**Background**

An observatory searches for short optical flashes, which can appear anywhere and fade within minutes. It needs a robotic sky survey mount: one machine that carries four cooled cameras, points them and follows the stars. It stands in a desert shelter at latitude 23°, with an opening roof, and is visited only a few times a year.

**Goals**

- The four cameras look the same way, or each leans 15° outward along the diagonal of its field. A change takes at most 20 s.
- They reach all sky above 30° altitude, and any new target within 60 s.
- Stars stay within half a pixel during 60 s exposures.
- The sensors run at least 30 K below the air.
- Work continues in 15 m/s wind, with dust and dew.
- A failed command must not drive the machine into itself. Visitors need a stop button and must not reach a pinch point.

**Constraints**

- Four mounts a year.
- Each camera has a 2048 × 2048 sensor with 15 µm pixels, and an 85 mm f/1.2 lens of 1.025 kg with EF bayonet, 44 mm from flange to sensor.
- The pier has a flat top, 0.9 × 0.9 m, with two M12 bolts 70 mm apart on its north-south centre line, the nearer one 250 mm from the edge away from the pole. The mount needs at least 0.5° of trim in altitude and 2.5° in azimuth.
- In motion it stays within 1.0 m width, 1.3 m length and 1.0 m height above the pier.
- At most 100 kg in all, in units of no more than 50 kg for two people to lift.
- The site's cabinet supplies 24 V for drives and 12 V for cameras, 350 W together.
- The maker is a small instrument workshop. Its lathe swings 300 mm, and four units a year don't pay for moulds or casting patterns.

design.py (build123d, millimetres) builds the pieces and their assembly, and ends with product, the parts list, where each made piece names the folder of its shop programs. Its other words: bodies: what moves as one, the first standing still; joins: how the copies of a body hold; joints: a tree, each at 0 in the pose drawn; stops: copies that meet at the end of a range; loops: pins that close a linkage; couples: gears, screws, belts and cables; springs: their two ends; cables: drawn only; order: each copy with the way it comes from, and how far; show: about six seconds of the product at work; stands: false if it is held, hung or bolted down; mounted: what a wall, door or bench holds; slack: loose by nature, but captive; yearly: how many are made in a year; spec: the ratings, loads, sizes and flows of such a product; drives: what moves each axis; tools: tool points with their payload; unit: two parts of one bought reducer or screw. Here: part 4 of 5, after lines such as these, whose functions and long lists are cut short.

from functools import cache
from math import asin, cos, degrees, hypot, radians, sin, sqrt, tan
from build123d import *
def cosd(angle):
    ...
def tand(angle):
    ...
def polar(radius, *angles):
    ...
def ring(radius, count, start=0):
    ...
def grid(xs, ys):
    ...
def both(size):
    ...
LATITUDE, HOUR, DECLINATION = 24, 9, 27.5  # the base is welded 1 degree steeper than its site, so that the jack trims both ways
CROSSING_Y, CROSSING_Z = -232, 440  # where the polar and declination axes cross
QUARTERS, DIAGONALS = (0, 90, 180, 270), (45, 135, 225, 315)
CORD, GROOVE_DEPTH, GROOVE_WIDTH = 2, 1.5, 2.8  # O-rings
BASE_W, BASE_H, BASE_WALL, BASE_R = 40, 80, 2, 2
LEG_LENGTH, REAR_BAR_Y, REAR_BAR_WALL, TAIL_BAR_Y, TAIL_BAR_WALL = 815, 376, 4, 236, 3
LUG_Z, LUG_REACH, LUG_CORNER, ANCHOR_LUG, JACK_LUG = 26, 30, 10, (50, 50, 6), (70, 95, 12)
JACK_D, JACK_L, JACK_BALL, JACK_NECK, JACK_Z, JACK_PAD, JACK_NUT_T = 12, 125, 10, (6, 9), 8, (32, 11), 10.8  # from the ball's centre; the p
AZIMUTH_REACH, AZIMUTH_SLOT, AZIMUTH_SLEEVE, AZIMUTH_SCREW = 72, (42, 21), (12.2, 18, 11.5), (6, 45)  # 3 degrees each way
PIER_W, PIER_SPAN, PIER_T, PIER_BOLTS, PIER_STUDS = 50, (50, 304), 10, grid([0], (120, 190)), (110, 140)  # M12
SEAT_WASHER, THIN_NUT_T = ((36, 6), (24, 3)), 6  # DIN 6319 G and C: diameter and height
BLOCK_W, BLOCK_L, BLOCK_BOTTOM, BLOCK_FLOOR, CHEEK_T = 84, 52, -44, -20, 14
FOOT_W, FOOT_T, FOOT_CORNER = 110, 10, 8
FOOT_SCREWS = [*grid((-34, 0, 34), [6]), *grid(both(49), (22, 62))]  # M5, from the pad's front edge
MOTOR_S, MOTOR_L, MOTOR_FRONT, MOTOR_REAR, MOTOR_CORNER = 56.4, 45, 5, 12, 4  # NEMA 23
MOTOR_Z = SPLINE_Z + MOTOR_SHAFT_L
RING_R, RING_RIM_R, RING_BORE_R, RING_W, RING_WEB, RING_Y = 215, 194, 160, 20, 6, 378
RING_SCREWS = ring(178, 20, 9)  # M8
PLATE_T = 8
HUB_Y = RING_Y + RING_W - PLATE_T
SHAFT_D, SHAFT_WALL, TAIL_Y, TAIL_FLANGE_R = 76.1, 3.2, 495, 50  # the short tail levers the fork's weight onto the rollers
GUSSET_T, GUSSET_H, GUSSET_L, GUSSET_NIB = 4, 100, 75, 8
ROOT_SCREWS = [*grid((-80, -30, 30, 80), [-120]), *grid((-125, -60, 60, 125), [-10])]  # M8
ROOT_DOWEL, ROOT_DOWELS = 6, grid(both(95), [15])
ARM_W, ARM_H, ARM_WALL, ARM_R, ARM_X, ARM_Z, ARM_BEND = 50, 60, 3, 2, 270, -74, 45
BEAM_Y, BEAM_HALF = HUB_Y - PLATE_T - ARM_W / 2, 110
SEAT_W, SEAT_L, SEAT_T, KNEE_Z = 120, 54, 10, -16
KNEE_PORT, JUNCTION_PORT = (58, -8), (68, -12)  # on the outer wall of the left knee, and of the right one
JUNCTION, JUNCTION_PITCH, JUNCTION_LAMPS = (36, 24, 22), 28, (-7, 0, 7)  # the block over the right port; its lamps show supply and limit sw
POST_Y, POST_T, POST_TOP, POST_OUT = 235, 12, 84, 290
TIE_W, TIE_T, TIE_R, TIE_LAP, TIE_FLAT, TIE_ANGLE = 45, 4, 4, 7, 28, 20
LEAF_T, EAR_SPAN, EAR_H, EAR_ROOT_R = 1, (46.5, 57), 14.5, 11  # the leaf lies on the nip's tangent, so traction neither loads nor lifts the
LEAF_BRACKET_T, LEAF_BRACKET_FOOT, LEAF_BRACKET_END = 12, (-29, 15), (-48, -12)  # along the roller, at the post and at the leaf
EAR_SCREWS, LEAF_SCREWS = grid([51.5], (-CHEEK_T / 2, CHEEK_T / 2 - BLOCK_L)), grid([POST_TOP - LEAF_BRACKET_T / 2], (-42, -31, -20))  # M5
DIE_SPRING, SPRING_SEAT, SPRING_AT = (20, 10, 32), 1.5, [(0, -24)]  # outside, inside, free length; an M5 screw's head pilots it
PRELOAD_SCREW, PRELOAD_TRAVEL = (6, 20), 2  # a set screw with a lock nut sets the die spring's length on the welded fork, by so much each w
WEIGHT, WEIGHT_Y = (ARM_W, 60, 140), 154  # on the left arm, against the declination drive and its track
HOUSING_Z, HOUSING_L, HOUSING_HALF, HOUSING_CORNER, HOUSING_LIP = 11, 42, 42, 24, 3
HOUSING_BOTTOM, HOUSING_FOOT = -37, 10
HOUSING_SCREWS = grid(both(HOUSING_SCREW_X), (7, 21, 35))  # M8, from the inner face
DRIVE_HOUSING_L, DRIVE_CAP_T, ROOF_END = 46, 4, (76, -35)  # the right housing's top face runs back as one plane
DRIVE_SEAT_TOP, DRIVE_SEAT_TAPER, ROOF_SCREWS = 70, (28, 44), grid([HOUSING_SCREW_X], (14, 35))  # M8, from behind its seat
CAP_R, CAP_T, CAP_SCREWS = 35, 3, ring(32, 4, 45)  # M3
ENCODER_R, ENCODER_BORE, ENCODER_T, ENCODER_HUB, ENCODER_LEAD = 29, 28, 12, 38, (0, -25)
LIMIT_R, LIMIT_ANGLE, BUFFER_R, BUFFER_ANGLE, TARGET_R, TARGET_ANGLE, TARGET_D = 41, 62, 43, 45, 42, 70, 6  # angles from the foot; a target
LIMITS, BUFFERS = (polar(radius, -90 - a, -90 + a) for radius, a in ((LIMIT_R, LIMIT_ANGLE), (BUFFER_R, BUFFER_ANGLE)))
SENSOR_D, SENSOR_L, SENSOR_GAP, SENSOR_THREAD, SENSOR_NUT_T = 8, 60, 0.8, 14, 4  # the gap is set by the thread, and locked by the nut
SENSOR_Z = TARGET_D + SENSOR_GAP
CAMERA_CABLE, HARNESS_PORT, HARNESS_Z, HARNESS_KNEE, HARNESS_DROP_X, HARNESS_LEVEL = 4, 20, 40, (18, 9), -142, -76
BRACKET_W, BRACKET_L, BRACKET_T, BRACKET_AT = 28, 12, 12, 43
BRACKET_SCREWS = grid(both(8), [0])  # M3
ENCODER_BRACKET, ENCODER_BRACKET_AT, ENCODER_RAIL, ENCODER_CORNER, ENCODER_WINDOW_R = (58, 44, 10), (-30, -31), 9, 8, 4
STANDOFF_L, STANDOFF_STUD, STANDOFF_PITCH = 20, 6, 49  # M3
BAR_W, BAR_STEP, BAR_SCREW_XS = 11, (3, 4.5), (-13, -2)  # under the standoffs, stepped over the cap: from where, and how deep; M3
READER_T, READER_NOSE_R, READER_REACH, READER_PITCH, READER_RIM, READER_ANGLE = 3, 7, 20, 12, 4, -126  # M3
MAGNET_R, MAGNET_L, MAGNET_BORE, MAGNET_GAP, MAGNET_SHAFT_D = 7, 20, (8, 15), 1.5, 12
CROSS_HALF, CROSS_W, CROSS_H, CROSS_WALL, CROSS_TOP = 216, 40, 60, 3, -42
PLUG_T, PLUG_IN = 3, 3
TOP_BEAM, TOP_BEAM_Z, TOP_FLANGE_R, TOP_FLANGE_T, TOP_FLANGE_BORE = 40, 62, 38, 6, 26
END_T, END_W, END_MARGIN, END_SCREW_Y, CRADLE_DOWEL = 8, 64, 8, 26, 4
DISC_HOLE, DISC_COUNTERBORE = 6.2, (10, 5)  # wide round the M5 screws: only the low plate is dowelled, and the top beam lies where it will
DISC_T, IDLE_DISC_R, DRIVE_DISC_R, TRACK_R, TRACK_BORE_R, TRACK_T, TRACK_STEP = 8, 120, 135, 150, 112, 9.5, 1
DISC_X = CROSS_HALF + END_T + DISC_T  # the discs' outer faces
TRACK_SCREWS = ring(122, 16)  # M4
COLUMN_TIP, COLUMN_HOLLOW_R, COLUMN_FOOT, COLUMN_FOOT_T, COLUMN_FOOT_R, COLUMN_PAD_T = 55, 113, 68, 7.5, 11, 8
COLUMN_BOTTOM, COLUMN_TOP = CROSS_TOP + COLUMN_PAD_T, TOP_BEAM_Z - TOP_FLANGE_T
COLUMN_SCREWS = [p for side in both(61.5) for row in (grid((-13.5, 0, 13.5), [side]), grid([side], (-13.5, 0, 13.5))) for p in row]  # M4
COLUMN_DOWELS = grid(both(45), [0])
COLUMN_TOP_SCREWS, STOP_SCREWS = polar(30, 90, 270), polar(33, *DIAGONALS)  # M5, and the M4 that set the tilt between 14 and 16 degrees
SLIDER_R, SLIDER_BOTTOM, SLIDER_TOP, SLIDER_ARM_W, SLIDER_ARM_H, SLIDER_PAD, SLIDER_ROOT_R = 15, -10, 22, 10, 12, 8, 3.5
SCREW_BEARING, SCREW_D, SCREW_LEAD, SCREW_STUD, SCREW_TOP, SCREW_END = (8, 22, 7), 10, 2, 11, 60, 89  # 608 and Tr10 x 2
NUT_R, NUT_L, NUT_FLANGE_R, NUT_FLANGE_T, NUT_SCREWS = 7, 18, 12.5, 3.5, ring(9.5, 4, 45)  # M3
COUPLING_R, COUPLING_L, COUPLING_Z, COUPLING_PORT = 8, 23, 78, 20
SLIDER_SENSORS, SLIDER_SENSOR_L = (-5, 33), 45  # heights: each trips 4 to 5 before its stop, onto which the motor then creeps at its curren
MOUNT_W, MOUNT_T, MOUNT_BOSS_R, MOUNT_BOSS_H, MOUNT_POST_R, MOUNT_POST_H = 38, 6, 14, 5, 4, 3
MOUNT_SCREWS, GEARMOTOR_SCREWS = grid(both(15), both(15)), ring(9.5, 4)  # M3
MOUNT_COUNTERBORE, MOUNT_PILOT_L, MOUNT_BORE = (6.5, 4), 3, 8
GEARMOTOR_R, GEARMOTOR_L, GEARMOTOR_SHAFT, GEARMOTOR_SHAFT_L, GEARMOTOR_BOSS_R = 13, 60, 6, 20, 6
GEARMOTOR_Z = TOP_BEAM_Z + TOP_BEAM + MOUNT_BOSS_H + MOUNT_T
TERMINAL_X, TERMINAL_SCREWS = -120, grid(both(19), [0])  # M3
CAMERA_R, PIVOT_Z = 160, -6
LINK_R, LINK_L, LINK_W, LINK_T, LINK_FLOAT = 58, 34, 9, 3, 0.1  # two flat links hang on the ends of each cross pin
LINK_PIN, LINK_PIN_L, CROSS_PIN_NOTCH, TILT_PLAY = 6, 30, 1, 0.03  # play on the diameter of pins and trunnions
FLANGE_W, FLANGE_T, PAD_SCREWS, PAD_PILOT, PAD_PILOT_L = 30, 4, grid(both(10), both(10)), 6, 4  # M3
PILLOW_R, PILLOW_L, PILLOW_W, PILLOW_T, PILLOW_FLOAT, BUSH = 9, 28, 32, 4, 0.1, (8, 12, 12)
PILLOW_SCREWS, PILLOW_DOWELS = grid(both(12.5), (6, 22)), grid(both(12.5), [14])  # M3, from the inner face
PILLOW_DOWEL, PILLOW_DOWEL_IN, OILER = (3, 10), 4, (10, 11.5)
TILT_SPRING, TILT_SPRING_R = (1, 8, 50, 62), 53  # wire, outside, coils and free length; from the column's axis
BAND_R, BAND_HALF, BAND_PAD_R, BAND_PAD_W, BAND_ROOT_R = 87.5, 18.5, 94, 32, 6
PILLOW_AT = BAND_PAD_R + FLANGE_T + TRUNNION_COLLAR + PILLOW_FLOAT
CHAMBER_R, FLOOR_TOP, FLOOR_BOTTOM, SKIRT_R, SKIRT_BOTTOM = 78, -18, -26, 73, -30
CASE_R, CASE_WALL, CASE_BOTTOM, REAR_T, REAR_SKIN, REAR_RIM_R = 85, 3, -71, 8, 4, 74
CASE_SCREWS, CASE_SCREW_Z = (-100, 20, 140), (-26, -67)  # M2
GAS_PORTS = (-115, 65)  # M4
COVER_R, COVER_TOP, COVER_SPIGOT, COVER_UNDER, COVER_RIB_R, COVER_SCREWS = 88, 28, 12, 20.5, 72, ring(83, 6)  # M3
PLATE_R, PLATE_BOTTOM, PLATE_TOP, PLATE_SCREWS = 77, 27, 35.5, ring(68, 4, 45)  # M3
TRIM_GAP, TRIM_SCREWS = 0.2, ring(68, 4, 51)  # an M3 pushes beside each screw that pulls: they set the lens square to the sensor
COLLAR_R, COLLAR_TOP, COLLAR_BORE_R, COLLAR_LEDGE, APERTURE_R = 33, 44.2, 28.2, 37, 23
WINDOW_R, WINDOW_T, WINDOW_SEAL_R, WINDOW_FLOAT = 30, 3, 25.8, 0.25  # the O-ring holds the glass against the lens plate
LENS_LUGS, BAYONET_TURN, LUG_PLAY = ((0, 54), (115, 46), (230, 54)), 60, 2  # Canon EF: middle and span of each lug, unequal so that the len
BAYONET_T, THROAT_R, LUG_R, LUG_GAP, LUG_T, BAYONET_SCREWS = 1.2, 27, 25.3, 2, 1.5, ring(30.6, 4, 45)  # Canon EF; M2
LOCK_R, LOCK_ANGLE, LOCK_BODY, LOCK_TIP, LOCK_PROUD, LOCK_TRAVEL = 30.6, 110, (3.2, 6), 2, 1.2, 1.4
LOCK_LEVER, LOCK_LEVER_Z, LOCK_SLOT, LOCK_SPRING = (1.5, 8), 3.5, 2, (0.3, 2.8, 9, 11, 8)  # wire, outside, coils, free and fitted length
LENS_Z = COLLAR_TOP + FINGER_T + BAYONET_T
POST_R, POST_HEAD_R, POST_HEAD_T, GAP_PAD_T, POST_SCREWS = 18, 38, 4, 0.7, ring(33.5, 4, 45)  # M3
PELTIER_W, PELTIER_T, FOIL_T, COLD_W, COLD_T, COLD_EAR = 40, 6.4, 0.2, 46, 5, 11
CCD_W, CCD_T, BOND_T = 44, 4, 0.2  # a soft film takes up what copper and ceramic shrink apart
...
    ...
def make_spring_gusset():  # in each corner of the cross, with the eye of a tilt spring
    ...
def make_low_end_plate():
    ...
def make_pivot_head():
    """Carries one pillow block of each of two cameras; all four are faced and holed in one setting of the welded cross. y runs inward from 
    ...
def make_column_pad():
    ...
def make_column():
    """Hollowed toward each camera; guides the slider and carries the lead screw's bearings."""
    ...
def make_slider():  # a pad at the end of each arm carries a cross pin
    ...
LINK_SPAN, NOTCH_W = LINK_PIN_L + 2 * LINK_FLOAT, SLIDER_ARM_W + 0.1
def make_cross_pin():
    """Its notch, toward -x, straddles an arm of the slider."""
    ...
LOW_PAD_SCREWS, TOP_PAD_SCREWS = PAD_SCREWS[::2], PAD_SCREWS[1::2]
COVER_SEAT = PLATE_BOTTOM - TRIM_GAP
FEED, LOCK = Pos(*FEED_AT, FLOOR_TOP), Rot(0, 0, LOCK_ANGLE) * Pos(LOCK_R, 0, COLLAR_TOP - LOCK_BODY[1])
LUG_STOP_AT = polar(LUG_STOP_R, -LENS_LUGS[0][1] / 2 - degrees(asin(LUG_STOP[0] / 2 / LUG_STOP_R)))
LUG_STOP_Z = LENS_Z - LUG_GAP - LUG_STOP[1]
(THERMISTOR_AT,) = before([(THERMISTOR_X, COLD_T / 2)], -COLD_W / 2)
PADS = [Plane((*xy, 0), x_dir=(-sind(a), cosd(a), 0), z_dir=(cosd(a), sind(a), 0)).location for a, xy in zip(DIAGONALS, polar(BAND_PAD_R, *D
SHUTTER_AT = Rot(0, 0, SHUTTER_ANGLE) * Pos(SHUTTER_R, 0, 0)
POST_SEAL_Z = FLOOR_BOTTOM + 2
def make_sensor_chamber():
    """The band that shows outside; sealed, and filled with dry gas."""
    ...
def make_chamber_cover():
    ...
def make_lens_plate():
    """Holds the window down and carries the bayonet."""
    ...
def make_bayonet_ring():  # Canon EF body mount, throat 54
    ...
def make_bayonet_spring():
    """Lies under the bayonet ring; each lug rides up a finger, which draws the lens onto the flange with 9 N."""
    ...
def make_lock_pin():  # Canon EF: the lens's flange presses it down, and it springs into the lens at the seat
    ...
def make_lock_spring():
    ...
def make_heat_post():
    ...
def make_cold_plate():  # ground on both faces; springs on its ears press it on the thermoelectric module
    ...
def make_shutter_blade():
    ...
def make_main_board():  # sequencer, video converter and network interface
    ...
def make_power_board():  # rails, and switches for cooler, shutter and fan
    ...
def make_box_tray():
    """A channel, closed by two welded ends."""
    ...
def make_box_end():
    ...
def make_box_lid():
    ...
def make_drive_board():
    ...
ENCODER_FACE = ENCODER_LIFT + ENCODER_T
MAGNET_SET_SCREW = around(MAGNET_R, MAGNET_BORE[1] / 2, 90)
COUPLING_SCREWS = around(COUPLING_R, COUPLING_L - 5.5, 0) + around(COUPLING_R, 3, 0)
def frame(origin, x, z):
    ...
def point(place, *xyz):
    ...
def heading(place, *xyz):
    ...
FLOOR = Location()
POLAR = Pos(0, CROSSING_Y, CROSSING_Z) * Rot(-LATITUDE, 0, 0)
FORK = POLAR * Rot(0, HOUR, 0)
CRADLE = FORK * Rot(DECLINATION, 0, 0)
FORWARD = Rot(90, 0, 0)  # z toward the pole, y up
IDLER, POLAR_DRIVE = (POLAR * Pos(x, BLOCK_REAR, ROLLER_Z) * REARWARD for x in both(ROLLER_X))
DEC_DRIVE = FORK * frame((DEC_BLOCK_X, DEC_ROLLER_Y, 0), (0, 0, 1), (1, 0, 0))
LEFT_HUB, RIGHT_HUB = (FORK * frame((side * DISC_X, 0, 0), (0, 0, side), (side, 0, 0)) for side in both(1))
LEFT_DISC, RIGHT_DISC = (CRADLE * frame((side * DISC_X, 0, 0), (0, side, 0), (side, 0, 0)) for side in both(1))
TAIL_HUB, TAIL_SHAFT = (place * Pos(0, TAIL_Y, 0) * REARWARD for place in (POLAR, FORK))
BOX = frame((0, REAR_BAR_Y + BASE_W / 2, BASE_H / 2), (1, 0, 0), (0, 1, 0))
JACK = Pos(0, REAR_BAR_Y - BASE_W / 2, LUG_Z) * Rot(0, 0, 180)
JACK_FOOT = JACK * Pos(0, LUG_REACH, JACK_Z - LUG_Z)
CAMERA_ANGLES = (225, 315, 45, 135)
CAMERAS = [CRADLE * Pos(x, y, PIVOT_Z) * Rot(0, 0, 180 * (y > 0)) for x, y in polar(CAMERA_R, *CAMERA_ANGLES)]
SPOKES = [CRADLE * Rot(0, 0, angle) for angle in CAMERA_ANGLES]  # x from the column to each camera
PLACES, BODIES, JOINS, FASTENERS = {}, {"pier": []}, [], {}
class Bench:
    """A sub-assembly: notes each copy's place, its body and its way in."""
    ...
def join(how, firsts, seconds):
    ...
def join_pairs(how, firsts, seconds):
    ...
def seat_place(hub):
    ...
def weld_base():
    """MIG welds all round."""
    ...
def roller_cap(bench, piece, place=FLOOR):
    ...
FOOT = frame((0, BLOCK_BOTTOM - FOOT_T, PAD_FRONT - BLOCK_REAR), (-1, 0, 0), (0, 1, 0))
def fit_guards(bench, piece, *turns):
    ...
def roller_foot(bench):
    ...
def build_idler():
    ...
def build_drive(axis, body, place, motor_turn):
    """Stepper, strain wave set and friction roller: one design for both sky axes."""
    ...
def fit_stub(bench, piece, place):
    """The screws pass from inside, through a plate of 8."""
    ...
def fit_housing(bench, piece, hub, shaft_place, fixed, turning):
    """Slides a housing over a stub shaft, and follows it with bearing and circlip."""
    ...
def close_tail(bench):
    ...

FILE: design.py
def close_hubs(bench):
    """The caps of both declination bearings, and the encoder outboard of the right one."""
    left, right, bar, magnet = LEFT_HUB * Pos(0, 0, HOUSING_END), RIGHT_HUB * Pos(0, 0, DRIVE_END), RIGHT_HUB * BAR, RIGHT_HUB * Pos(0, 0, MAGNET_Z)
    bench.put("Idle cap", left, body="fork")
    bench.screws("Cap", 3, 10, within([left], above(CAP_SCREWS, CAP_T)), "fork")
    bench.put("Drive cap", right, body="fork")
    bench.screws("Sunk", 3, 10, within([right], above(CAP_SCREWS, DRIVE_CAP_T)), "fork")
    bench.put("Encoder magnet", magnet, travel=30)
    bench.screws("Set", 3, 4, within([magnet], within(MAGNET_SET_SCREW, [Pos(0, 0, MAGNET_PIN_R + 4 - MAGNET_R)])))
    bench.put("Standoff bar", bar, body="fork")
    bench.screws("Sunk", 3, 20, within([bar], above(BAR_SCREWS, BAR_W)), "fork")
    bench.put("Standoff M3x20", within([bar], above(STANDOFFS, BAR_W)), body="fork")
    reader, bracket = Bench("encoder bracket", "fork", RIGHT_HUB), BAR * Pos(0, 0, BAR_W + STANDOFF_L)
    reader.put("Encoder bracket", bracket)
    reader.put("Encoder head", READER, (0, 0, -1))
    reader.screws("Cap", 3, 10, within([READER], below(READER_SCREWS, 0)))
    bench.take(reader, (0, 0, 1), 30, RIGHT_HUB)
    bench.screws("Sunk", 3, 16, within([RIGHT_HUB * bracket], above(STANDOFFS, ENCODER_BRACKET[2])), "fork")


def housing_screws(bench, hub, body, screws=HOUSING_SCREWS):
    bench.screws("Cap", 8, 18, within([hub], behind(along_housing(screws), FOOT_TOP)), body)


def build_polar_shaft():
    bench, plate = Bench("polar shaft", "fork"), FORK * Pos(0, HUB_Y + PLATE_T, 0) * FORWARD
    hub = bench.put("Hub plate", plate)
    shaft = bench.put("Polar tube", plate * FLIP)
    gussets = bench.put("Gusset", [plate * FLIP * Rot(0, 0, a) * Pos(SHAFT_D / 2, GUSSET_T / 2, 0) * Rot(90, 0, 0) for a in QUARTERS], (1, 1, 0))
    join("weld", shaft, hub + gussets + bench.put("Tail flange", TAIL_SHAFT * Pos(0, 0, -PLATE_T)))
    join("weld", hub, gussets)
    bench.put("Polar ring", plate)
    bench.screws("Cap", 8, 14, within([plate], above(RING_SCREWS, PLATE_T + RING_WEB)))
    join("press", hub, bench.put("Dowel 6x16", within([plate], above(ROOT_DOWELS, 0))))
    fit_stub(bench, "Stub shaft", TAIL_SHAFT)
    bench.screws("Cap", TARGET_D, 8, within([TAIL_SHAFT], above(TAIL_TARGETS, 0)))
    fit_housing(bench, "Bearing housing", TAIL_HUB, TAIL_SHAFT, "base", "fork")
    close_tail(bench)
    return bench


KNEES = [FORK * Pos(x, SEAT_Y, KNEE_Z) * Rot(0, 0, 90) * Rot(0, ARM_BEND, 0) for x in both(ARM_X)]
POST_PLACE = DEC_DRIVE * frame((0, DEC_ROLLER_Y - POST_Y, 0), (1, 0, 0), (0, -1, 0))
JUNCTION_PLACE, BRACKET_PLACE = KNEES[1] * JUNCTION_ON_KNEE, seat_place(LEFT_HUB) * PLUG_BRACKET


def weld_fork():
    bench = Bench("fork frame", "fork")
    root = bench.put("Fork root", FORK * Pos(0, HUB_Y, 0) * FORWARD)
    beam = bench.put("Fork beam", FORK * Pos(-BEAM_HALF, BEAM_Y, ARM_Z), (0, -1, 0))
    diagonals = bench.put("Fork diagonal", FORK * Pos(-ARM_X, ELBOW_Y, ARM_Z) * Rot(0, 0, ARM_BEND), (-1, 0, 0))
    diagonals += bench.put("Fork diagonal", FORK * Pos(BEAM_HALF, BEAM_Y, ARM_Z) * Rot(0, 0, -ARM_BEND), (1, 0, 0))
    join("weld", beam, root + diagonals)
    for name, side, x, diagonal, knee, hub in zip(("Left", "Right"), ("Idle", "Drive"), both(ARM_X), diagonals, KNEES, (LEFT_HUB, RIGHT_HUB)):
        arm = bench.put(f"{name} arm", FORK * Pos(x, KNEE_Y, ARM_Z) * Rot(0, 0, 90), (-1, 0, 0))
        short = bench.put(f"{name} knee", knee, (-1, 0, 0))
        plate = bench.put(f"{side} seat", seat_place(hub))
        join_pairs("weld", arm + arm + short, [diagonal] + short + plate)
    join("weld", ["Left arm-1"], bench.put("Balance weight", FORK * Pos(-ARM_X, WEIGHT_Y, ARM_TOP), travel=140))
    post = bench.put("Drive post", POST_PLACE, (1, 0, 0))
    join("weld", post, diagonals[1:])
    bracket = bench.put("Leaf bracket", DEC_DRIVE * frame((POST_TOP - LEAF_BRACKET_T, 0, 0), (0, 1, 0), (1, 0, 0)))
    join("weld", post, bracket)
    join("weld", post + plate + bracket, bench.put("Drive tie", FORK * Pos(POST_OUT - TIE_W / 2, SEAT_Y - TIE_LAP, DRIVE_SEAT_TOP) * Rot(0, 0, 90)))
    return bench


def link_place(spoke):
    """On a camera's lower pin: x up the links, z along the pins."""
    return spoke * frame((LINK_R, 0, PIVOT_Z), (0, 0, 1), (0, 1, 0))


def pin_ends(place, length):
    return [place * side * Pos(0, 0, length / 2) for side in (FLOOR, FLIP)]


def fit_sensor(bench, heat_post):
    """Module, cold plate and CCD, on the heat post."""
    foil = bench.put("Graphite foil", Pos(0, 0, POST_FACE))
    module = bench.put("Thermoelectric module", Pos(0, 0, PELTIER_Z))
    foil += bench.put("Graphite foil", Pos(0, 0, COLD_Z - FOIL_T))
    plate = bench.put("Cold plate", Pos(0, 0, COLD_Z))
    join_pairs("glue", foil, heat_post + module)  # each foil has one sticky side
    join("glue", plate, bench.put("Thermistor", Pos(0, 0, COLD_Z) * THERMISTOR_AT * Pos(0, 0, -THERMISTOR[1]), travel=12))
    bench.put("Cold plate bush", above(COLD_SCREWS, COLD_TOP))
    bench.put("Cold plate spring", above(COLD_SCREWS, COLD_TOP + COLD_BUSH_FLANGE[1]))
    bench.put("Cold plate screw", above(COLD_SCREWS, POST_FACE))
    join("glue", bench.put("Bonding film", Pos(0, 0, COLD_TOP)), plate + bench.put("CCD", Pos(0, 0, CCD_Z)))


def fit_bayonet(bench, number, plate):
    lock = Bench(f"lock {number}", f"lock {number}", bench.place * LOCK)
    join("press", plate, bench.put("Lug stop", above(LUG_STOP_AT, LUG_STOP_Z)))
    bench.put("Lock spring", LOCK * Pos(0, 0, -LOCK_SPRING[4]))
    join("press", lock.put("Lock pin"), lock.put("Release lever", around(0.2 - LOCK_BODY[0] / 2, LOCK_LEVER_Z, 0)))
    bench.take(lock, (0, 0, 1), 20)
    bench.put("Bayonet spring", Pos(0, 0, COLLAR_TOP))
    bench.put("Bayonet ring", Pos(0, 0, LENS_Z - BAYONET_T))
    bench.screws("Sunk", 2, 6, above(BAYONET_SCREWS, LENS_Z))


def build_camera(number, place, spoke):
    """One cooled camera without its lens, with trunnions, pillow blocks and links."""
    body = f"camera {number}"
    bench, rear = Bench(body, body, place), Bench(f"{body} rear", body, place)
    bench.put("Sensor chamber")
    post = Bench(f"{body} post", body, place)
    heat_post = post.put("Heat post")
    post.put("Post O ring", Pos(0, 0, POST_SEAL_Z + GROOVE_WIDTH / 2), (0, 0, -1))
    bench.take(post, (0, 0, 1), 100)
    bench.screws("Sunk", 3, 8, above(POST_SCREWS, POST_FACE))
    fit_sensor(bench, heat_post)
    bench.put("Feedthrough", FEED)
    bench.screws("Cap", 3, 8, within([FEED], above(FEED_SCREWS, FEED_FLANGE[2])))
    bench.put("Desiccant", Pos(*DRYER_AT, FLOOR_TOP))
    bench.unit({"Shutter actuator": body, "Shutter rotor": f"shutter {number}"}, SHUTTER_AT * Pos(0, 0, FLOOR_TOP))
    bench.screws("Cap", 3, 6, within([SHUTTER_AT], above(ACTUATOR_SCREWS, FLOOR_TOP + 2)))
    bench.put("Shutter blade", SHUTTER_AT * Pos(0, 0, BLADE_Z), body=f"shutter {number}")
    bench.screws("Cap", 2, 4, within([SHUTTER_AT], above(BLADE_SCREWS, BLADE_Z + BLADE_T)), f"shutter {number}")
    cover = Bench(f"{body} cover", body, place)
    join("glue", cover.put("Chamber cover"), cover.put("Lead potting", Pos(0, CONTACT_WAY[1], COVER_UNDER), (0, 0, -1), in_place="poured"))
    cover.put("Cover O ring", Pos(0, 0, COVER_SPIGOT + 1.7 + GROOVE_WIDTH / 2), (0, 0, -1))
    bench.take(cover, (0, 0, 1), 40)
    bench.screws("Sunk", 3, 16, above(COVER_SCREWS, COVER_TOP))
    bench.put("Window O ring", Pos(0, 0, PLATE_BOTTOM - WINDOW_T - GROOVE_DEPTH / 2))
    bench.put("Window", Pos(0, 0, PLATE_BOTTOM - WINDOW_T))
    plate = bench.put("Lens plate")
    bench.screws("Set", 3, 8, above(TRIM_SCREWS, COVER_SEAT + 8))
    bench.screws("Sunk", 3, 12, above(PLATE_SCREWS, PLATE_TOP))
    join("glue", plate, bench.put("Lens contacts"))
    fit_bayonet(bench, number, plate)
    bench.screws("Set", 4, 6, around(BAND_R - 0.2, 0, *GAS_PORTS))  # in thread sealant, once the chamber is flushed
    bench.put("Standoff M3x12", below(BOARD_POSTS, FLOOR_BOTTOM))
    board = Bench(f"{body} main board", body, place * Pos(0, 0, MAIN_BOARD_Z))
    join("solder", board.put("Main board"), board.put("Feedthrough socket", Pos(*FEED_AT, BOARD_T)) + board.put("Board socket", below([BOARD_LINK], 0)))
    bench.take(board, (0, 0, -1), 60)
    bench.put("Standoff M3x12", below(BOARD_POSTS, MAIN_BOARD_Z))
    board = Bench(f"{body} power board", body, place * Pos(0, 0, POWER_BOARD_Z))
    join("solder", board.put("Power board"), board.put("Board header", Pos(*BOARD_LINK, BOARD_T)))
    bench.take(board, (0, 0, -1), 60)
    bench.screws("Cap", 3, 6, below(BOARD_POSTS, POWER_BOARD_Z))
    bench.put("Camera case", way=(0, 0, -1))
    bench.screws("Sunk", 2, 8, around(CASE_R, CASE_SCREW_Z[0], *CASE_SCREWS))
    join("glue", heat_post, bench.put("Gap pad", Pos(0, 0, CASE_BOTTOM), (0, 0, -1)))  # tacky on one side
    rear.put("Rear plate")
    rear.put("Fan grommet", below([FAN_HOLE], CASE_BOTTOM))
    rear.unit({"Cooler fins": body, "Cooler shroud": body}, Pos(0, 0, CASE_BOTTOM) * Rot(0, 0, COOLER_TURN), (0, 0, -1))
    rear.steps[-1]["put"].append(rear.copy("Cooler fan", Pos(0, 0, CASE_BOTTOM - COOLER_H) * Rot(0, 0, COOLER_TURN)))
    rear.screws("Cap", 4, 8, above(COOLER_SCREWS, CASE_BOTTOM + REAR_SKIN))
    for name, socket in zip(("Power", "Network"), below(SOCKETS, CASE_BOTTOM)):
        rear.put(f"{name} socket", socket)
        rear.put(f"{name} plug", socket * Pos(0, 0, SOCKET_OUT))
    bench.take(rear, (0, 0, -1), 40)
    bench.screws("Sunk", 2, 8, around(CASE_R, CASE_SCREW_Z[1], *CASE_SCREWS))
    inner = (number + 1) % 2  # the pad that looks at the column
    sides = [PADS[inner - 1], PADS[inner + 1]]
    bench.put("Trunnion", sides)
    bench.put("Link lug", PADS[inner])
    bench.screws("Sunk", 3, 10, within(sides, above(LOW_PAD_SCREWS, FLANGE_T)) + within([PADS[inner]], above(PAD_SCREWS, FLANGE_T)))
    bench.screws("Cap", 3, 10, within(sides, above(TOP_PAD_SCREWS, FLANGE_T)))
    pillows = [pad * Pos(0, 0, PILLOW_AT - BAND_PAD_R) for pad in sides]
    for k, pillow in enumerate(pillows, 1):
        own = Bench(f"{body} pillow {k}", "cradle", place * pillow)
        join("press", own.put("Pillow block"), own.put("Pivot bush", way=(0, 0, -1)) + own.put("Oiler", Pos(0, 0, PILLOW_L - OILER[1]))
             + own.put("Dowel 3x10", behind(PILLOW_DOWELS, HEAD_TOP - PIVOT_Z - PILLOW_DOWEL_IN), (0, 0, -1)))
        bench.take(own, (0, 0, 1), 30, pillow)
    link = place.inverse() * link_place(spoke)
    bench.put("Link pin", link, travel=LINK_PIN_L + 5, body=f"link {number}")
    bench.put("Link", pin_ends(link, LINK_SPAN), travel=10, body=f"link {number}")
    bench.screws("Sunk", 3, 10, pin_ends(link, LINK_SPAN + 2 * LINK_T), f"link {number}")
    return bench, within([place], pillows)


def fit_lens(bench, number, place):
    body, lens = f"camera {number}", place * Pos(0, 0, LENS_Z)
    parts = {"Lens barrel": body, "Lens mount": body, "Lens scale": body, "Focus ring": body, "Focus group": f"focus {number}", "Lens glass": f"focus {number}"}
    pressed = {f"{piece}-{number}": heading(lens, 0, 0, -LOCK_TRAVEL) for piece in ("Lock pin", "Release lever")}
    barrel = bench.unit(parts, lens, turn={"at": point(lens, 0, 0, 0), "axis": heading(lens, 0, 0, 1), "angle": BAYONET_TURN}, aside=pressed)[:1]
    shade = Bench(f"hood {number}", body, lens)
    extension = shade.put("Hood extension")
    hood = shade.put("Lens hood", travel=130)
    join("glue", hood, extension)
    join("snap", hood, barrel)
    bench.take(shade, (0, 0, 1), 30, lens)


def weld_cross():
    """TIG welds."""
    bench, middle = Bench("cross", "cradle", CRADLE), CROSS_TOP - CROSS_H / 2
    cross = bench.put("Cross tube", Pos(-CROSS_HALF, 0, middle))
    arms = bench.put("Cross arm", [Rot(0, 0, a) * Pos(CROSS_W / 2, 0, middle) for a in (90, 270)], (1, 0, 0))
    join_pairs("weld", arms, bench.put("Arm plug", [Rot(0, 0, a) * frame((CROSS_HALF - PLUG_IN - PLUG_T, 0, middle), (0, 1, 0), (1, 0, 0)) for a in (90, 270)]))
    join("weld", cross, arms + bench.put("Low end plate", [frame((side * CROSS_HALF, 0, 0), (0, side, 0), (side, 0, 0)) for side in both(1)]))
    join_pairs("weld", [arms[1], *cross, arms[0], *cross], bench.put("Pivot head", [Rot(0, 0, a) * Pos(0, -CROSS_HALF, CROSS_TOP) for a in QUARTERS]))
    gussets = bench.put("Spring gusset", [Rot(0, 0, a) * Pos(CROSS_W / 2, CROSS_W / 2, CROSS_TOP - CROSS_H) for a in QUARTERS], (0, 0, -1))
    join("weld", cross, gussets)
    join_pairs("weld", sorted(2 * arms), gussets)
    pad = bench.put("Column pad", Pos(0, 0, CROSS_TOP))
    join("weld", cross + arms, pad)
    join("press", pad, bench.put("Dowel 4x14", above(COLUMN_DOWELS, CROSS_TOP + 1)))
    bench.put("Cross grommet", below([(0, 0)], CROSS_TOP - CROSS_H))
    bench.put("Harness grommet", Pos(HARNESS_DROP_X, 0, CROSS_TOP))
    return bench

def build_column():
    bench, slider = Bench("column", "cradle", CRADLE), Bench("slider", "slider", CRADLE)
    bench.put("Column")
    for k in (1, 0):
        bench.bearing("608", Pos(0, 0, COLUMN_BOTTOM + k * SCREW_BEARING[2]), "lead screw", "cradle", (0, 0, -1))
    slider.put("Slider")
    slider.put("Cross pin", [link_place(Rot(0, 0, angle)) * Pos(LINK_L, 0, 0) for angle in CAMERA_ANGLES], (1, 0, 0), 10)
    slider.screws("Cap", 3, 20, below(polar(LINK_R, *CAMERA_ANGLES), SLIDER_TOP - SLIDER_ARM_H))
    slider.unit({"Lead nut": "slider"}, Pos(0, 0, SLIDER_TOP))
    slider.screws("Cap", 3, 10, above(NUT_SCREWS, SLIDER_TOP + NUT_FLANGE_T))
    bench.put("Lead screw", Rot(0, 0, 90), travel=110, body="lead screw")
    bench.put("Screw nut", Pos(0, 0, COLUMN_BOTTOM) * FLIP, body="lead screw")
    bench.take(slider, (0, 0, 1), 100)
    bench.put("Coupling", Pos(0, 0, COUPLING_Z) * Rot(0, 0, 90), body="lead screw")
    coupling_screw(bench, 1)
    return bench


def coupling_screw(bench, which):
    bench.screws("Set", 3, 5, Pos(0, 0, COUPLING_Z) * Rot(0, 0, 90) * COUPLING_SCREWS[which] * Pos(0, 0, -0.5), "lead screw")


def build_cradle():
    bench = Bench("cradle", "cradle")
    bench.take(weld_cross(), (0, 0, 1), 10, CRADLE)
    bench.take(build_column(), (0, 0, 1), 60, CRADLE)
    bench.screws("Cap", 4, 14, within([CRADLE], above(COLUMN_SCREWS, COLUMN_BOTTOM + COLUMN_FOOT_T)), travel=110)
    bench.put("Slider switch", within([CRADLE], behind(grid([0], SLIDER_SENSORS), SLIDER_R + SENSOR_GAP)))
    bench.put("Switch nut", within([CRADLE], behind(grid([0], SLIDER_SENSORS), COLUMN_TIP)), travel=12)
    for number, (place, spoke) in enumerate(zip(CAMERAS, SPOKES), 1):
        bench.put("Tilt spring", spoke * Pos(TILT_SPRING_R, 0, TILT_SPRING_Z[0]), (1, 0, 0))
        camera, pillows = build_camera(number, place, spoke)
        bench.take(camera, (0, 0, 1), 170, spoke)
        bench.by_way_of(spoke, (0, 0, PILLOW_DOWEL_IN + 0.5), (12, 0, 0), (0, 0, 170))
        bench.screws("Cap", 3, 10, within(pillows, behind(PILLOW_SCREWS, HEAD_TOP - PIVOT_Z + PILLOW_T)))
        bench.put("Link screw", pin_ends(link_place(spoke) * Pos(LINK_L, 0, 0), LINK_PIN_L), travel=14, body="slider")
    top = Bench("top beam", "cradle", CRADLE)
    beam = top.put("Top beam", Pos(-CROSS_HALF, 0, TOP_BEAM_Z + TOP_BEAM / 2))
    join("weld", beam, top.put("Top flange", Pos(0, 0, COLUMN_TOP), (0, 0, -1)) + top.put("Top end plate", [frame((side * CROSS_HALF, 0, 0), (0, side, 0), (side, 0, 0)) for side in both(1)]))
    bench.take(top, (0, 0, 1), 60, CRADLE)
    bench.screws("Sunk", 5, 12, within([CRADLE], above(COLUMN_TOP_SCREWS, TOP_BEAM_Z)))
    bench.screws("Set", 4, 16, within([CRADLE], above(STOP_SCREWS, SLIDER_TOP + SPREAD_TRAVEL + 16)))
    motor, mount = Bench("spread motor", "cradle", CRADLE), Pos(0, 0, TOP_BEAM_Z + TOP_BEAM)
    motor.put("Motor mount", mount)
    motor.unit({"Gear motor": "cradle", "Gear motor end": "cradle"}, Pos(0, 0, GEARMOTOR_Z) * FLIP, (0, 0, -1))
    motor.steps[-1]["put"].append(motor.copy("Gear motor shaft", Pos(0, 0, GEARMOTOR_Z) * Rot(0, 0, 90) * FLIP, "lead screw"))
    motor.screws("Cap", 3, 12, within([mount], below(GEARMOTOR_SCREWS, MOUNT_COUNTERBORE[1])))
    bench.put("Mount spacer", within([CRADLE * mount], above(MOUNT_SCREWS, 0)))
    bench.take(motor, (0, 0, 1), 40, CRADLE)
    bench.screws("Cap", 3, 60, within([CRADLE], above(MOUNT_SCREWS, GEARMOTOR_Z + MOUNT_POST_H)))
    bench.place = CRADLE
    coupling_screw(bench, 0)
    bench.put("Terminal block", mount * Pos(TERMINAL_X, 0, 0))
    bench.screws("Cap", 3, 6, within([mount * Pos(TERMINAL_X, 0, 0)], above(TERMINAL_SCREWS, 3)))
    bench.place = FLOOR
    for k, (name, place, hub) in enumerate((("Idle", LEFT_DISC, LEFT_HUB), ("Drive", RIGHT_DISC, RIGHT_HUB)), 1):
        side, inside = Bench(f"{name.lower()} side", "cradle"), place * Pos(0, 0, -DISC_T)
        side.put(f"{name} disc", inside)
        fit_stub(side, f"{name} shaft", place)
        if name == "Drive":
            side.put("Declination track", place * Pos(0, 0, -TRACK_STEP))
            side.screws("Sunk", 4, 16, within([place], above(TRACK_SCREWS, TRACK_T - TRACK_STEP)))
            side.screws("Cap", TARGET_D, 8, within([place], above(DISC_TARGETS, 0)))
        join("press", [f"Low end plate-{k}"], bench.put("Dowel 4x14", within([inside], above(DISC_DOWELS, 1 - END_T))))
        bench.take(side, (0, 0, 1), 30, place)
        bench.screws("Cap", 5, 10, within([place], above(DISC_SCREWS, -DISC_COUNTERBORE[1])))
        fit_housing(bench, f"{name} housing", hub, place, "fork", "cradle")
    close_hubs(bench)
    return bench


def build_box():
    bench = Bench("box", "base", BOX)
    tray = bench.put("Box tray")
    join("weld", tray, bench.put("Box end", [frame((side * (BOX_W / 2 - BOX_T), 0, 0), (0, side, 0), (side, 0, 0)) for side in both(1)]))
    join("press", tray, bench.put("Board standoff", above(DRIVE_BOARD_POSTS, 0), (0, 0, -1)))
    bench.put("Drive board", Pos(0, 0, DRIVE_BOARD_Z), travel=80)
    bench.screws("Cap", 3, 6, above(DRIVE_BOARD_POSTS, DRIVE_BOARD_Z + BOARD_T))
    (port,) = before([(0, BOX_PORT_Z)], -BOX_H / 2)
    gland = bench.put("Cable gland", port)
    bench.put("Gland nut", port * Pos(0, 0, -BOX_T) * FLIP, travel=20)
    join("glue", gland, bench.put("Gland potting", port * Pos(0, 0, GLAND_POTTING[0]), in_place="poured"))
    return bench


def build_lid():
    bench = Bench("box lid", "base", BOX * Pos(0, 0, BOX_D))
    join("glue", bench.put("Box lid"), bench.put("Lid foam", way=(0, 0, -1)))
    bench.put("Stop button", Pos(STOP_X, 0, BOX_T))
    bench.put("Stop button nut", Pos(STOP_X, 0, 0) * FLIP)
    bench.put("Base connector", Pos(CONNECTOR_X, 0, BOX_T))
    bench.screws("Cap", 4, 12, within([Pos(CONNECTOR_X, 0, 0)], above(CONNECTOR_SCREWS, BOX_T + 5)))
    bench.put("Nut M4", within([Pos(CONNECTOR_X, 0, 0)], below(CONNECTOR_SCREWS, 0)))
    return bench


def stand_base():
    """Once jack and push screws have found the pole, the nuts below each lug are run up to it, and those above are tightened."""
    bench, base, studs = Bench("mount", "pier"), weld_base(), grid([0], STUD_YS)
    washer = sum(height for _, height in SEAT_WASHER)
    bench.put("Pier plate")
    for piece, at, length in zip(("Front stud", "Tail stud"), studs, PIER_STUDS):
        bench.put(piece, Pos(*at, length + 0.5))
    bench.put("Thin nut M12", above(studs, LUG_Z - washer - THIN_NUT_T), travel=140)
    bench.put("Seat washer", below(studs, LUG_Z), (0, 0, -1), 140)
    bench.put("Azimuth sleeve", Pos(*studs[1], LUG_Z), travel=140)
    jack = base.unit({"Jack screw": "jack screw", "Jack pad": "jack pad"}, JACK_FOOT, (0, 0, -1), JACK_L)[:1]
    base.put("Jack nut", JACK * Pos(0, LUG_REACH, JACK_LUG[2]), travel=JACK_L)
    join("glue", jack, base.put("Jack head", JACK_FOOT * Pos(0, 0, JACK_L - JACK_NUT_T), body="jack screw"))  # a nut, set in strong threadlocker
    bench.take(base, (0, 0, 1), 150)
    for k, side in enumerate(within([JACK], AZIMUTH_SCREWS), 1):
        pusher = Bench(f"azimuth screw {k}", f"azimuth screw {k}", side)
        pusher.put("Azimuth screw", Pos(0, 0, AZIMUTH_SLEEVE[1] / 2 + AZIMUTH_SCREW[1] - JACK_LUG[0] / 2))
        pusher.put("Azimuth nut", way=(0, 0, -1))
        bench.take(pusher, (0, 0, 1), 40, side)
    tops = [Pos(*at, LUG_Z + thickness) for at, (*_, thickness) in zip(studs, (ANCHOR_LUG, JACK_LUG))]
    bench.put("Seat washer", tops, travel=110)
    bench.put("Stud nut", within(tops, [Pos(0, 0, washer)]), travel=110)
    bench.body = "base"
    return bench


def build_mount():
    bench = stand_base()
    bench.take(build_box(), (0, 0, 1), 40, BOX)
    bench.put("Standoff M4x70", within([BOX], above(BOX_POSTS, BOX_T)), travel=90)
    bench.take(build_lid(), (0, 0, 1), 60, BOX)
    bench.screws("Cap", 4, 8, within([BOX], above(BOX_POSTS, BOX_D + BOX_T)))
    drive = build_drive("polar", "base", POLAR_DRIVE, 45)
    fit_guards(drive, "Polar guard", 0)
    roller_foot(drive)
    for unit, cap in ((build_idler(), "Roller cap"), (drive, "Nose cap")):
        bench.take(unit, (0, 1, 0), 60, unit.place)
        bench.screws("Cap", 5, 18, within([unit.place * FOOT], above(FOOT_SCREWS, FOOT_T)))
        roller_cap(bench, cap, unit.place)
    bench.take(build_polar_shaft(), (0, 0, 1), 120, POLAR)
    housing_screws(bench, TAIL_HUB, "base")
    bench.take(weld_fork(), (0, -1, 0), 60, FORK)
    bench.screws("Cap", 8, 16, within([FORK], before(ROOT_SCREWS, HUB_Y - PLATE_T)), "fork")
    drive = build_drive("declination", "fork", DEC_DRIVE, 0)
    roller_cap(drive, "Roller cap")
    fit_guards(drive, "Declination guard", 0, 180)
    drive.put("Drive leaf", frame((0, LEAF_Y + LEAF_T, 0), (1, 0, 0), (0, -1, 0)), (0, 0, -1))
    drive.screws("Cap", 5, 10, behind(EAR_SCREWS, LEAF_Y + LEAF_T))
    drive.screws("Cap", 5, 8, before(SPRING_AT, BLOCK_BOTTOM))
    bench.screws("Set", *PRELOAD_SCREW, within([POST_PLACE], above(SPRING_AT, SPRING_CUP_BACK + PRELOAD_SCREW[1])), "fork")
    bench.put("Preload nut", within([POST_PLACE], above(SPRING_AT, POST_T)), travel=20, body="fork")
    bench.put("Spring cup", within([POST_PLACE], below(SPRING_AT, SPRING_CUP_BACK)), body="fork")
    bench.put("Roller spring", within([POST_PLACE], above(SPRING_AT, -SPRING_GAP)), (0, 0, -1), body="fork")
    bench.take(drive, (1, 0, 0), 130, FORK)
    bench.by_way_of(FORK, (0, -6, 0), (130, 0, 0))
    bench.screws("Cap", 5, 10, within([DEC_DRIVE], behind(LEAF_SCREWS, LEAF_Y + LEAF_T)), "fork", 120)
    join("press", ["Idle seat-1"], bench.put("Harness bush", seat_place(LEFT_HUB) * Pos(0, HARNESS_Z - HOUSING_Z, 0), body="fork"))
    bracket = bench.put("Plug bracket", BRACKET_PLACE, body="fork")
    bench.screws("Sunk", 3, 20, within([BRACKET_PLACE], above(BRACKET_SCREWS, BRACKET_T)), "fork")
    join("glue", bracket, bench.put("Ribbon plug", BRACKET_PLACE * Pos(0, 0, BRACKET_T), body="fork"))
    bench.put("Knee grommet", [KNEES[0] * behind([KNEE_PORT], ARM_W / 2)[0], JUNCTION_PLACE], body="fork")
    bench.put("Junction block", JUNCTION_PLACE, body="fork")
    bench.screws("Cap", 3, 20, within([JUNCTION_PLACE], above(JUNCTION_SCREWS, JUNCTION[2] - 5)), "fork")
    bench.take(build_cradle(), (0, -1, 0), 320, FORK)
    housing_screws(bench, LEFT_HUB, "fork")
    housing_screws(bench, RIGHT_HUB, "fork", FOOT_ROW)
    bench.screws("Cap", 8, 25, within([RIGHT_HUB], before(along_housing(ROOF_SCREWS), -SEAT_Y)), "fork")
    for number, place in enumerate(CAMERAS, 1):
        fit_lens(bench, number, place)
    return bench.steps


ORDER = build_mount()


# ================================================================ Cables: each way is a list of corners, (body, place)
CABLES = []
JACKET, TRUNK_BEND = "black rubber", 20
BOX_PORT_Y = REAR_BAR_Y + BASE_W / 2 + BOX_PORT_Z
BOARD_TOP = DRIVE_BOARD_Z + BOARD_T


def corners(body, place, *points):
    return [(body, (place * Pos(*p)).position) for p in points]


def legs(way):
    return [b - a for (_, a), (_, b) in zip(way, way[1:])]


def abreast(way, *offset):
    """The way of a cable that lies beside `way`, and keeps its side through every bend."""
    offset, ways, beside = Vector(*offset), [leg.normalized() for leg in legs(way)], []
    for (body, at), last, following in zip(way, [ways[0], *ways], [*ways, ways[-1]]):
        mitre = (last + following).normalized()
        beside.append((body, at + offset - last * (offset.dot(mitre) / last.dot(mitre))))
        offset -= mitre * (2 * offset.dot(mitre))
    return beside


def cable(d, way, bend=TRUNK_BEND, finish=JACKET):
    """Rounds each corner to the radius `bend`, one for all or one for each, or to what its legs leave room for."""
    runs, bends = legs(way), bend if isinstance(bend, list) else [bend] * len(way)
    halves = [0, *(tand(a.get_angle(b) / 2) for a, b in zip(runs, runs[1:])), 0]
    room = [0.98 * run.length / max(a + b, 1e-6) for run, a, b in zip(runs, halves, halves[1:])]
    through = [(*way[0], runs[0])]
    for k, (body, at) in enumerate(way[1:-1]):
        cut = min(bends[k], *room[k : k + 2]) * halves[k + 1]
        through += [(body, at + run.normalized() * side * cut, run) for side, run in zip(both(1), runs[k : k + 2]) if cut > 0.2 or side > 0]
    through.append((*way[-1], runs[-1]))
    CABLES.append({"d": d, "finish": finish, "through": [[body, [round(v, 2) for v in at], [round(v, 4) for v in run.normalized()]] for body, at, run in through]})


def ribbon(*stretches):
    """Each stretch is a way and the ribbon's width direction at its start; between stretches it twists."""
    for k, colour in enumerate(RIBBON_COLOURS):
        aside = RIBBON_WIRE * (k - (len(RIBBON_COLOURS) - 1) / 2)
        cable(RIBBON_WIRE, [corner for way, across in stretches for corner in abreast(way, *(aside * v for v in across))], 14, f"{colour} plastic")


def trunk(side):
    """From the box through the polar shaft into one arm of the fork."""
    turn_y = (BOX_PORT_Y - CROSSING_Y) / cosd(LATITUDE)
    return [*corners("base", BOX, (0, -16, BOX_PORT_Z)), *corners("base", POLAR, (0, turn_y, 0)),
            *corners("fork", FORK, (0, BEAM_Y, 0), (0, BEAM_Y, ARM_Z), (side * BEAM_HALF, BEAM_Y, ARM_Z), (side * ARM_X, ELBOW_Y, ARM_Z), (side * ARM_X, KNEE_Y + 10, ARM_Z))]


def outer_lay(angle, side=1):
    return abreast(trunk(side), *polar(OUTER_LAY_R, angle)[0], 0)


def from_board(plug):
    return corners("base", BOX, (*DRIVE_PLUGS[plug], BOARD_TOP), (*DRIVE_PLUGS[plug], BOX_D / 2 - 4))


def lay_camera_cables():
    """Power and network to each camera; their plugs are wired on once they are drawn through."""
    x, drop = -DISC_X - HARNESS_Z, -140
    way = [*corners("base", BOX, (CONNECTOR_X + CONNECTOR_CUT[0] / 2 - 1, 4, BOX_PORT_Z), (0, 4, BOX_PORT_Z)), *trunk(-1)[1:6],
           *corners("fork", FORK, (-ARM_X, KNEE_Y + HARNESS_KNEE[0], ARM_Z), (x, SEAT_Y + HARNESS_KNEE[1], 0), (x, 0, 0)),
           *corners("cradle", CRADLE, (HARNESS_DROP_X, 0, 0), (HARNESS_DROP_X, 0, HARNESS_LEVEL), (0, 0, HARNESS_LEVEL), (0, 0, drop))]
    bends = [TRUNK_BEND] * 7 + [15] * 2 + [TRUNK_BEND] * 5
    ways = [abreast(way, 0, y, z) for y, z in ring(BUNDLE_R, 8)]
    end = CASE_BOTTOM - SOCKET_OUT - PLUG_L
    tails = [corners(f"camera {n}", camera, (*at, drop - PIVOT_Z), (*at, end)) for n, camera in enumerate(CAMERAS, 1) for at in SOCKETS]
    for tail in sorted(tails, key=lambda t: -(t[0][1] - way[-1][1]).length):
        nearest = min(ways, key=lambda w: (w[-1][1] - tail[0][1]).length)
        ways.remove(nearest)
        cable(CAMERA_CABLE, nearest + tail, bends)


def lay_camera_leads(body, place):
    """Inside one camera; the three flat leads of the rear plate are long enough to be plugged in with it held aside."""
    fan_z, level, pins = CASE_BOTTOM - COOLER_H + FAN_T / 2, POWER_BOARD_Z - 3.5, FLOOR_TOP + FEED_PIN_TOP
    near, far = (FEED_AT[1] + y for y in (1, -1))
    crimps = {name: (x, y - REAR_CRIMP, level) for name, (x, y) in REAR_PLUGS.items()}
    for name, at, side in zip(("power", "network"), SOCKETS, (1, -1)):
        loop = ((side * x, y, level) for x, y in ((63, 8), (56, -26), (REAR_PLUGS["power"][0], -42)))
        cable(REAR_LEAD, corners(body, place, (*at, CASE_BOTTOM + REAR_SKIN + 5), (*at, level), *loop, crimps[name]), 12)
    across = (Rot(0, 0, -COOLER_TURN) * Pos(*FAN_HOLE)).position.Y
    loop = ((*at, level) for at in (FAN_HOLE, (-14, 40), (-27, 14), (-27, -30), (-16, -68), (0, -68)))
    cable(REAR_LEAD, corners(body, place * Rot(0, 0, COOLER_TURN), (FAN_W / 2, across, fan_z)) + corners(body, place, (*FAN_HOLE, fan_z), *loop, crimps["fan"]), 6)
    cable(1, corners(body, place, (9, -CCD_W / 2, CCD_Z + 2), (9, near, CCD_Z + 2), (9, near, pins)), 4, "#c08030 plastic")
    cable(0.8, corners(body, place, *((THERMISTOR_X, y, COLD_Z + COLD_T / 2) for y in (-COLD_W / 2, -44)), (-3, near, pins + 2), (-3, near, pins)), 4, "white plastic")
    for side, colour in zip(both(1), ("black", "red")):
        cable(1.4, corners(body, place, (side * 15, -PELTIER_W / 2, PELTIER_Z + 2), (side * 15, near, pins - 1)), 6, f"{colour} plastic")
    cable(2, corners(body, place, *((*at, pins + 3) for at in polar(SHUTTER_R, SHUTTER_ANGLE + 13, 210, 245)), (-11, far, pins)))
    channel, under = PLATE_BOTTOM + CHANNEL_DEPTH / 2, COVER_UNDER - 5
    cable(CONTACT_LEAD, corners(body, place, (0, CONTACT_WAY[0], COLLAR_LEDGE), (0, CONTACT_WAY[0], channel), (0, CONTACT_WAY[1], channel), (0, CONTACT_WAY[1], under), (50, 25, under), (50, -35, under),
                       (-7, far, under), (-7, far, pins)), 3 * CONTACT_LEAD)


def lay_spread_wires():
    """The ribbon loops out of the left hub, where it is unplugged when the cradle comes off."""
    top, front, pin = TOP_BEAM_Z + TOP_BEAM, -TOP_BEAM / 2 - 2, GEARMOTOR_Z + GEARMOTOR_L + 4
    plug_x, plug_y = -DISC_X - HOUSING_END - 1.5 * BRACKET_L, -HOUSING_BOTTOM - BRACKET_T - 4
    _, port_y, port_z = (FORK.inverse() * KNEES[0] * Pos(KNEE_PORT[0], 0, KNEE_PORT[1])).position
    ribbon((corners("cradle", CRADLE, (TERMINAL_X - 15, 0, top + 7), (-189, 0, top + 4.5), (-189, front - 1.5, top + 4), (-188, front, 42)), heading(CRADLE, 0, 1, 0)),
           (corners("cradle", FORK, (-206, -OUTER_LAY_R, 0), (-DISC_X, -OUTER_LAY_R, 0)) + corners("fork", FORK, (-262, -OUTER_LAY_R, 0), (-288, -OUTER_LAY_R + 1, 0)), heading(FORK, 0, 0, -1)),
           (corners("fork", FORK, (-304, -6, -6), (-326, 2, -20), (-352, 12, -BRACKET_AT - 6), (-324, plug_y, -BRACKET_AT - 6), (plug_x, plug_y, -BRACKET_AT - 2)), heading(FORK, 0.53, -0.05, -0.85)))
    ribbon((from_board("spread"), (1, 0, 0)), (outer_lay(RIBBON_LAY, -1)[:5], (0, 1, 0)),
           (corners("fork", FORK, (-ARM_X - 14, ELBOW_Y + 6, ARM_Z + 16), (-ARM_X - 12, KNEE_Y + 10, ARM_Z + 16), (-ARM_X - 12, port_y, port_z), (-ARM_X - 32, port_y, port_z)), heading(FORK, 0, 0, 1)),
           (corners("fork", FORK, (-ARM_X - 36, 70, -78), (plug_x + 3, 40, -112), (plug_x + 8, plug_y, -78), (plug_x + 8, plug_y, -BRACKET_AT - 10)), heading(FORK, 1, 0, 0)))
    for colour, dip, start in (("#4aa8d8", 2, [(6.5, 0, pin), (13, -12, pin - 2), (-9, -17, pin - 12)]), ("#e08a3c", 0, [(-6.5, 0, pin), (-15, -9, pin - 2), (-13, -17, pin - 16)])):
        cable(1.4, corners("cradle", CRADLE, *start, (-17 + dip, front, top + 32), (-24, front, top + 4 + dip), (-50, front, top - 10 + dip), (-68, front, top + 3 + dip), (-88, -dip, top + 7),
                           (TERMINAL_X + 15, -dip, top + 7)), 25, f"{colour} plastic")
    for k, z in enumerate(SLIDER_SENSORS):
        rear, out = SLIDER_R + SENSOR_GAP + SLIDER_SENSOR_L, 76 - 6 * k
        cable(3, corners("cradle", CRADLE, (0, rear, z), (0, out, z), (0, out, top - 22), (-40, 24, top - 12 + 4 * k), (TERMINAL_X + 6 - 4 * k, 24 + 4 * k, top + 7), (TERMINAL_X + 6 - 4 * k, 5, top + 7)), 9)


def lay_declination_cables():
    """Motor, encoder and limit switches meet in the junction block; three cables go on through the right arm."""
    way = [*outer_lay(0)[:6], *corners("fork", JUNCTION_PLACE, (0, 0, -ARM_W / 2), (0, 0, JUNCTION[2] - 2))]
    for plug in ("declination motor", "declination encoder", "declination limits"):
        angle, d = OUTER_LAY[plug]
        ((x, y),) = polar(OUTER_LAY_R, angle)
        cable(d, [*from_board(plug), *abreast(way, x - OUTER_LAY_R, y, 0)], 12)
    rear, top, middle = (size / 2 for size in JUNCTION)
    cable(4, [*corners("fork", DEC_DRIVE, (-12, MOTOR_S / 2, MOTOR_Z + 14), (-12, MOTOR_S / 2 + 16, MOTOR_Z + 14)), *corners("fork", JUNCTION_PLACE, (rear + 20, 0, middle), (rear, 0, middle))])
    lead = corners("fork", RIGHT_HUB * READER, *((READER_REACH + READER_RIM + x, 0, READER_T / 2 - z) for x, z in ((0, 0), (8, 0.3))))
    cable(2.4, [*lead, *corners("fork", JUNCTION_PLACE, (-7, top + 16, middle + 4), (-7, top, middle + 4))], 9)
    for (x, y), along in zip(LIMITS, (0, 7)):
        end = SENSOR_Z + SENSOR_L
        cable(3, [*corners("fork", RIGHT_HUB, (x, y, end), (x, y, end + 10.5), (x, -SEAT_Y, end + 7)), *corners("fork", JUNCTION_PLACE, (along, top + 20, middle - 4), (along, top, middle - 4))], 9)


def lay_polar_cables():
    """Motor, encoder, limit switches, and the leads inside the box."""
    def out_of_box(plug, z, way, bend=TRUNK_BEND):
        angle, d = OUTER_LAY[plug]
        ((x, y),) = polar(OUTER_LAY_R, angle)
        cable(d, [*from_board(plug), outer_lay(angle)[0], ("base", Vector(x, BOX_PORT_Y + y, z)), *way], bend)

    motor = POLAR_DRIVE * Rot(0, 0, 45)
    out_of_box("polar motor", 122, [*corners("base", FLOOR, (90, REAR_BAR_Y + 20, 104), (130, 230, 92)), *corners("base", motor, (MOTOR_S / 2 + 18, 0, MOTOR_Z + 26), (MOTOR_S / 2, 0, MOTOR_Z + 26))])
    out_of_box("polar encoder", 117, corners("base", TAIL_HUB, (*ENCODER_LEAD, HOUSING_END + CAP_T + ENCODER_FACE)))
    for (x, y), plug in zip(LIMITS, ("west limit", "east limit")):
        rear = SENSOR_Z + SENSOR_L
        out_of_box(plug, 110, corners("base", TAIL_HUB, (x, y, rear + 16), (x, y, rear)), 10)
    for d, plug, top in ((5, "supply", BOX_D + BOX_T - 28), (4, "bus", BOX_D + BOX_T - 28), (4, "stop", BOX_D + BOX_T - 40)):
        cable(d, corners("base", BOX, (*DRIVE_PLUGS[plug], BOARD_TOP), (*DRIVE_PLUGS[plug], top)))


lay_camera_cables()
lay_spread_wires()
lay_declination_cables()
lay_polar_cables()
for number, camera in enumerate(CAMERAS, 1):
    lay_camera_leads(f"camera {number}", camera)


def placed(name, piece):
    return [place * piece for place in PLACES[name]]


if __name__ == "__main__":
    assembly = Compound(children=[
        *placed("Cross bar", make_cross_bar()),  # Cross bar
        *placed("Base leg", make_base_leg()),  # Base leg

        *placed("Leg cap", make_leg_cap()),  # Leg cap
        *placed("Brace", make_brace()),  # Brace
        *placed("Rear bar", make_rear_bar()),  # Rear bar
        *placed("Tail bar", make_tail_bar()),  # Tail bar
        *placed("Tail post", make_tail_post()),  # Tail post
        *placed("Pad wedge", make_pad_wedge()),  # Pad wedge
        *placed("Pad", make_pad()),  # Pad
        *placed("Anchor lug", make_anchor_lug()),  # Anchor lug
        *placed("Bearing seat", make_bearing_seat()),  # Bearing seat
        *placed("Jack lug", make_jack_lug()),  # Jack lug
        *placed("Pier plate", make_pier_plate()),  # Pier plate
        *placed("Box tray", make_box_tray()),  # Box tray
        *placed("Box end", make_box_end()),  # Box end
        *placed("Drive board", make_drive_board()),  # Drive board
        *placed("Box lid", make_box_lid()),  # Box lid
        *placed("Polar block", make_polar_block()),  # Polar block
        *placed("Drive roller", make_drive_roller()),  # Drive roller
        *placed("Gear housing", make_gear_housing()),  # Gear housing
        *placed("Motor adapter", make_motor_adapter()),  # Motor adapter
        *placed("Polar guard", make_polar_guard()),  # Polar guard
        *placed("Roller foot", make_roller_foot()),  # Roller foot
        *placed("Idler block", make_idler_block()),  # Idler block
        *placed("Idler roller", make_idler_roller()),  # Idler roller
        *placed("Idler cheek", make_idler_cheek()),  # Idler cheek
        *placed("Roller cap", make_roller_cap()),  # Roller cap
        *placed("Nose cap", make_nose_cap()),  # Nose cap
        *placed("Hub plate", make_hub_plate()),  # Hub plate
        *placed("Polar tube", make_polar_tube()),  # Polar tube
        *placed("Gusset", make_gusset()),  # Gusset
        *placed("Tail flange", make_tail_flange()),  # Tail flange
        *placed("Polar ring", make_polar_ring()),  # Polar ring
        *placed("Stub shaft", make_stub_shaft()),  # Stub shaft
        *placed("Bearing housing", make_bearing_housing()),  # Bearing housing
        *placed("Bearing cap", make_bearing_cap()),  # Bearing cap
        *placed("Fork root", make_fork_root()),  # Fork root
        *placed("Fork beam", make_fork_beam()),  # Fork beam
        *placed("Fork diagonal", make_fork_diagonal()),  # Fork diagonal
        *placed("Left arm", make_left_arm()),  # Left arm
        *placed("Left knee", make_left_knee()),  # Left knee
        *placed("Right arm", make_right_arm()),  # Right arm
        *placed("Right knee", make_right_knee()),  # Right knee
        *placed("Idle seat", make_idle_seat()),  # Idle seat
        *placed("Drive seat", make_drive_seat()),  # Drive seat
        *placed("Balance weight", make_balance_weight()),  # Balance weight
        *placed("Drive post", make_drive_post()),  # Drive post
        *placed("Drive tie", make_drive_tie()),  # Drive tie
        *placed("Declination block", make_declination_block()),  # Declination block
        *placed("Declination guard", make_declination_guard()),  # Declination guard
        *placed("Drive leaf", make_drive_leaf()),  # Drive leaf
        *placed("Leaf bracket", make_leaf_bracket()),  # Leaf bracket
        *placed("Spring cup", make_spring_cup()),  # Spring cup
        *placed("Plug bracket", make_plug_bracket()),  # Plug bracket
        *placed("Cross tube", make_cross_tube()),  # Cross tube
        *placed("Cross arm", make_cross_arm()),  # Cross arm
        *placed("Arm plug", make_arm_plug()),  # Arm plug
        *placed("Low end plate", make_low_end_plate()),  # Low end plate
        *placed("Pivot head", make_pivot_head()),  # Pivot head
        *placed("Column pad", make_column_pad()),  # Column pad
        *placed("Spring gusset", make_spring_gusset()),  # Spring gusset
        *placed("Column", make_column()),  # Column
        *placed("Slider", make_slider()),  # Slider
        *placed("Cross pin", make_cross_pin()),  # Cross pin
        *placed("Sensor chamber", make_sensor_chamber()),  # Sensor chamber
        *placed("Heat post", make_heat_post()),  # Heat post
        *placed("Cold plate", make_cold_plate()),  # Cold plate
        *placed("Shutter blade", make_shutter_blade()),  # Shutter blade
        *placed("Chamber cover", make_chamber_cover()),  # Chamber cover
        *placed("Lens plate", make_lens_plate()),  # Lens plate
        *placed("Bayonet ring", make_bayonet_ring()),  # Bayonet ring
        *placed("Bayonet spring", make_bayonet_spring()),  # Bayonet spring
        *placed("Lock pin", make_lock_pin()),  # Lock pin
        *placed("Lock spring", make_lock_spring()),  # Lock spring
        *placed("Main board", make_main_board()),  # Main board
        *placed("Power board", make_power_board()),  # Power board
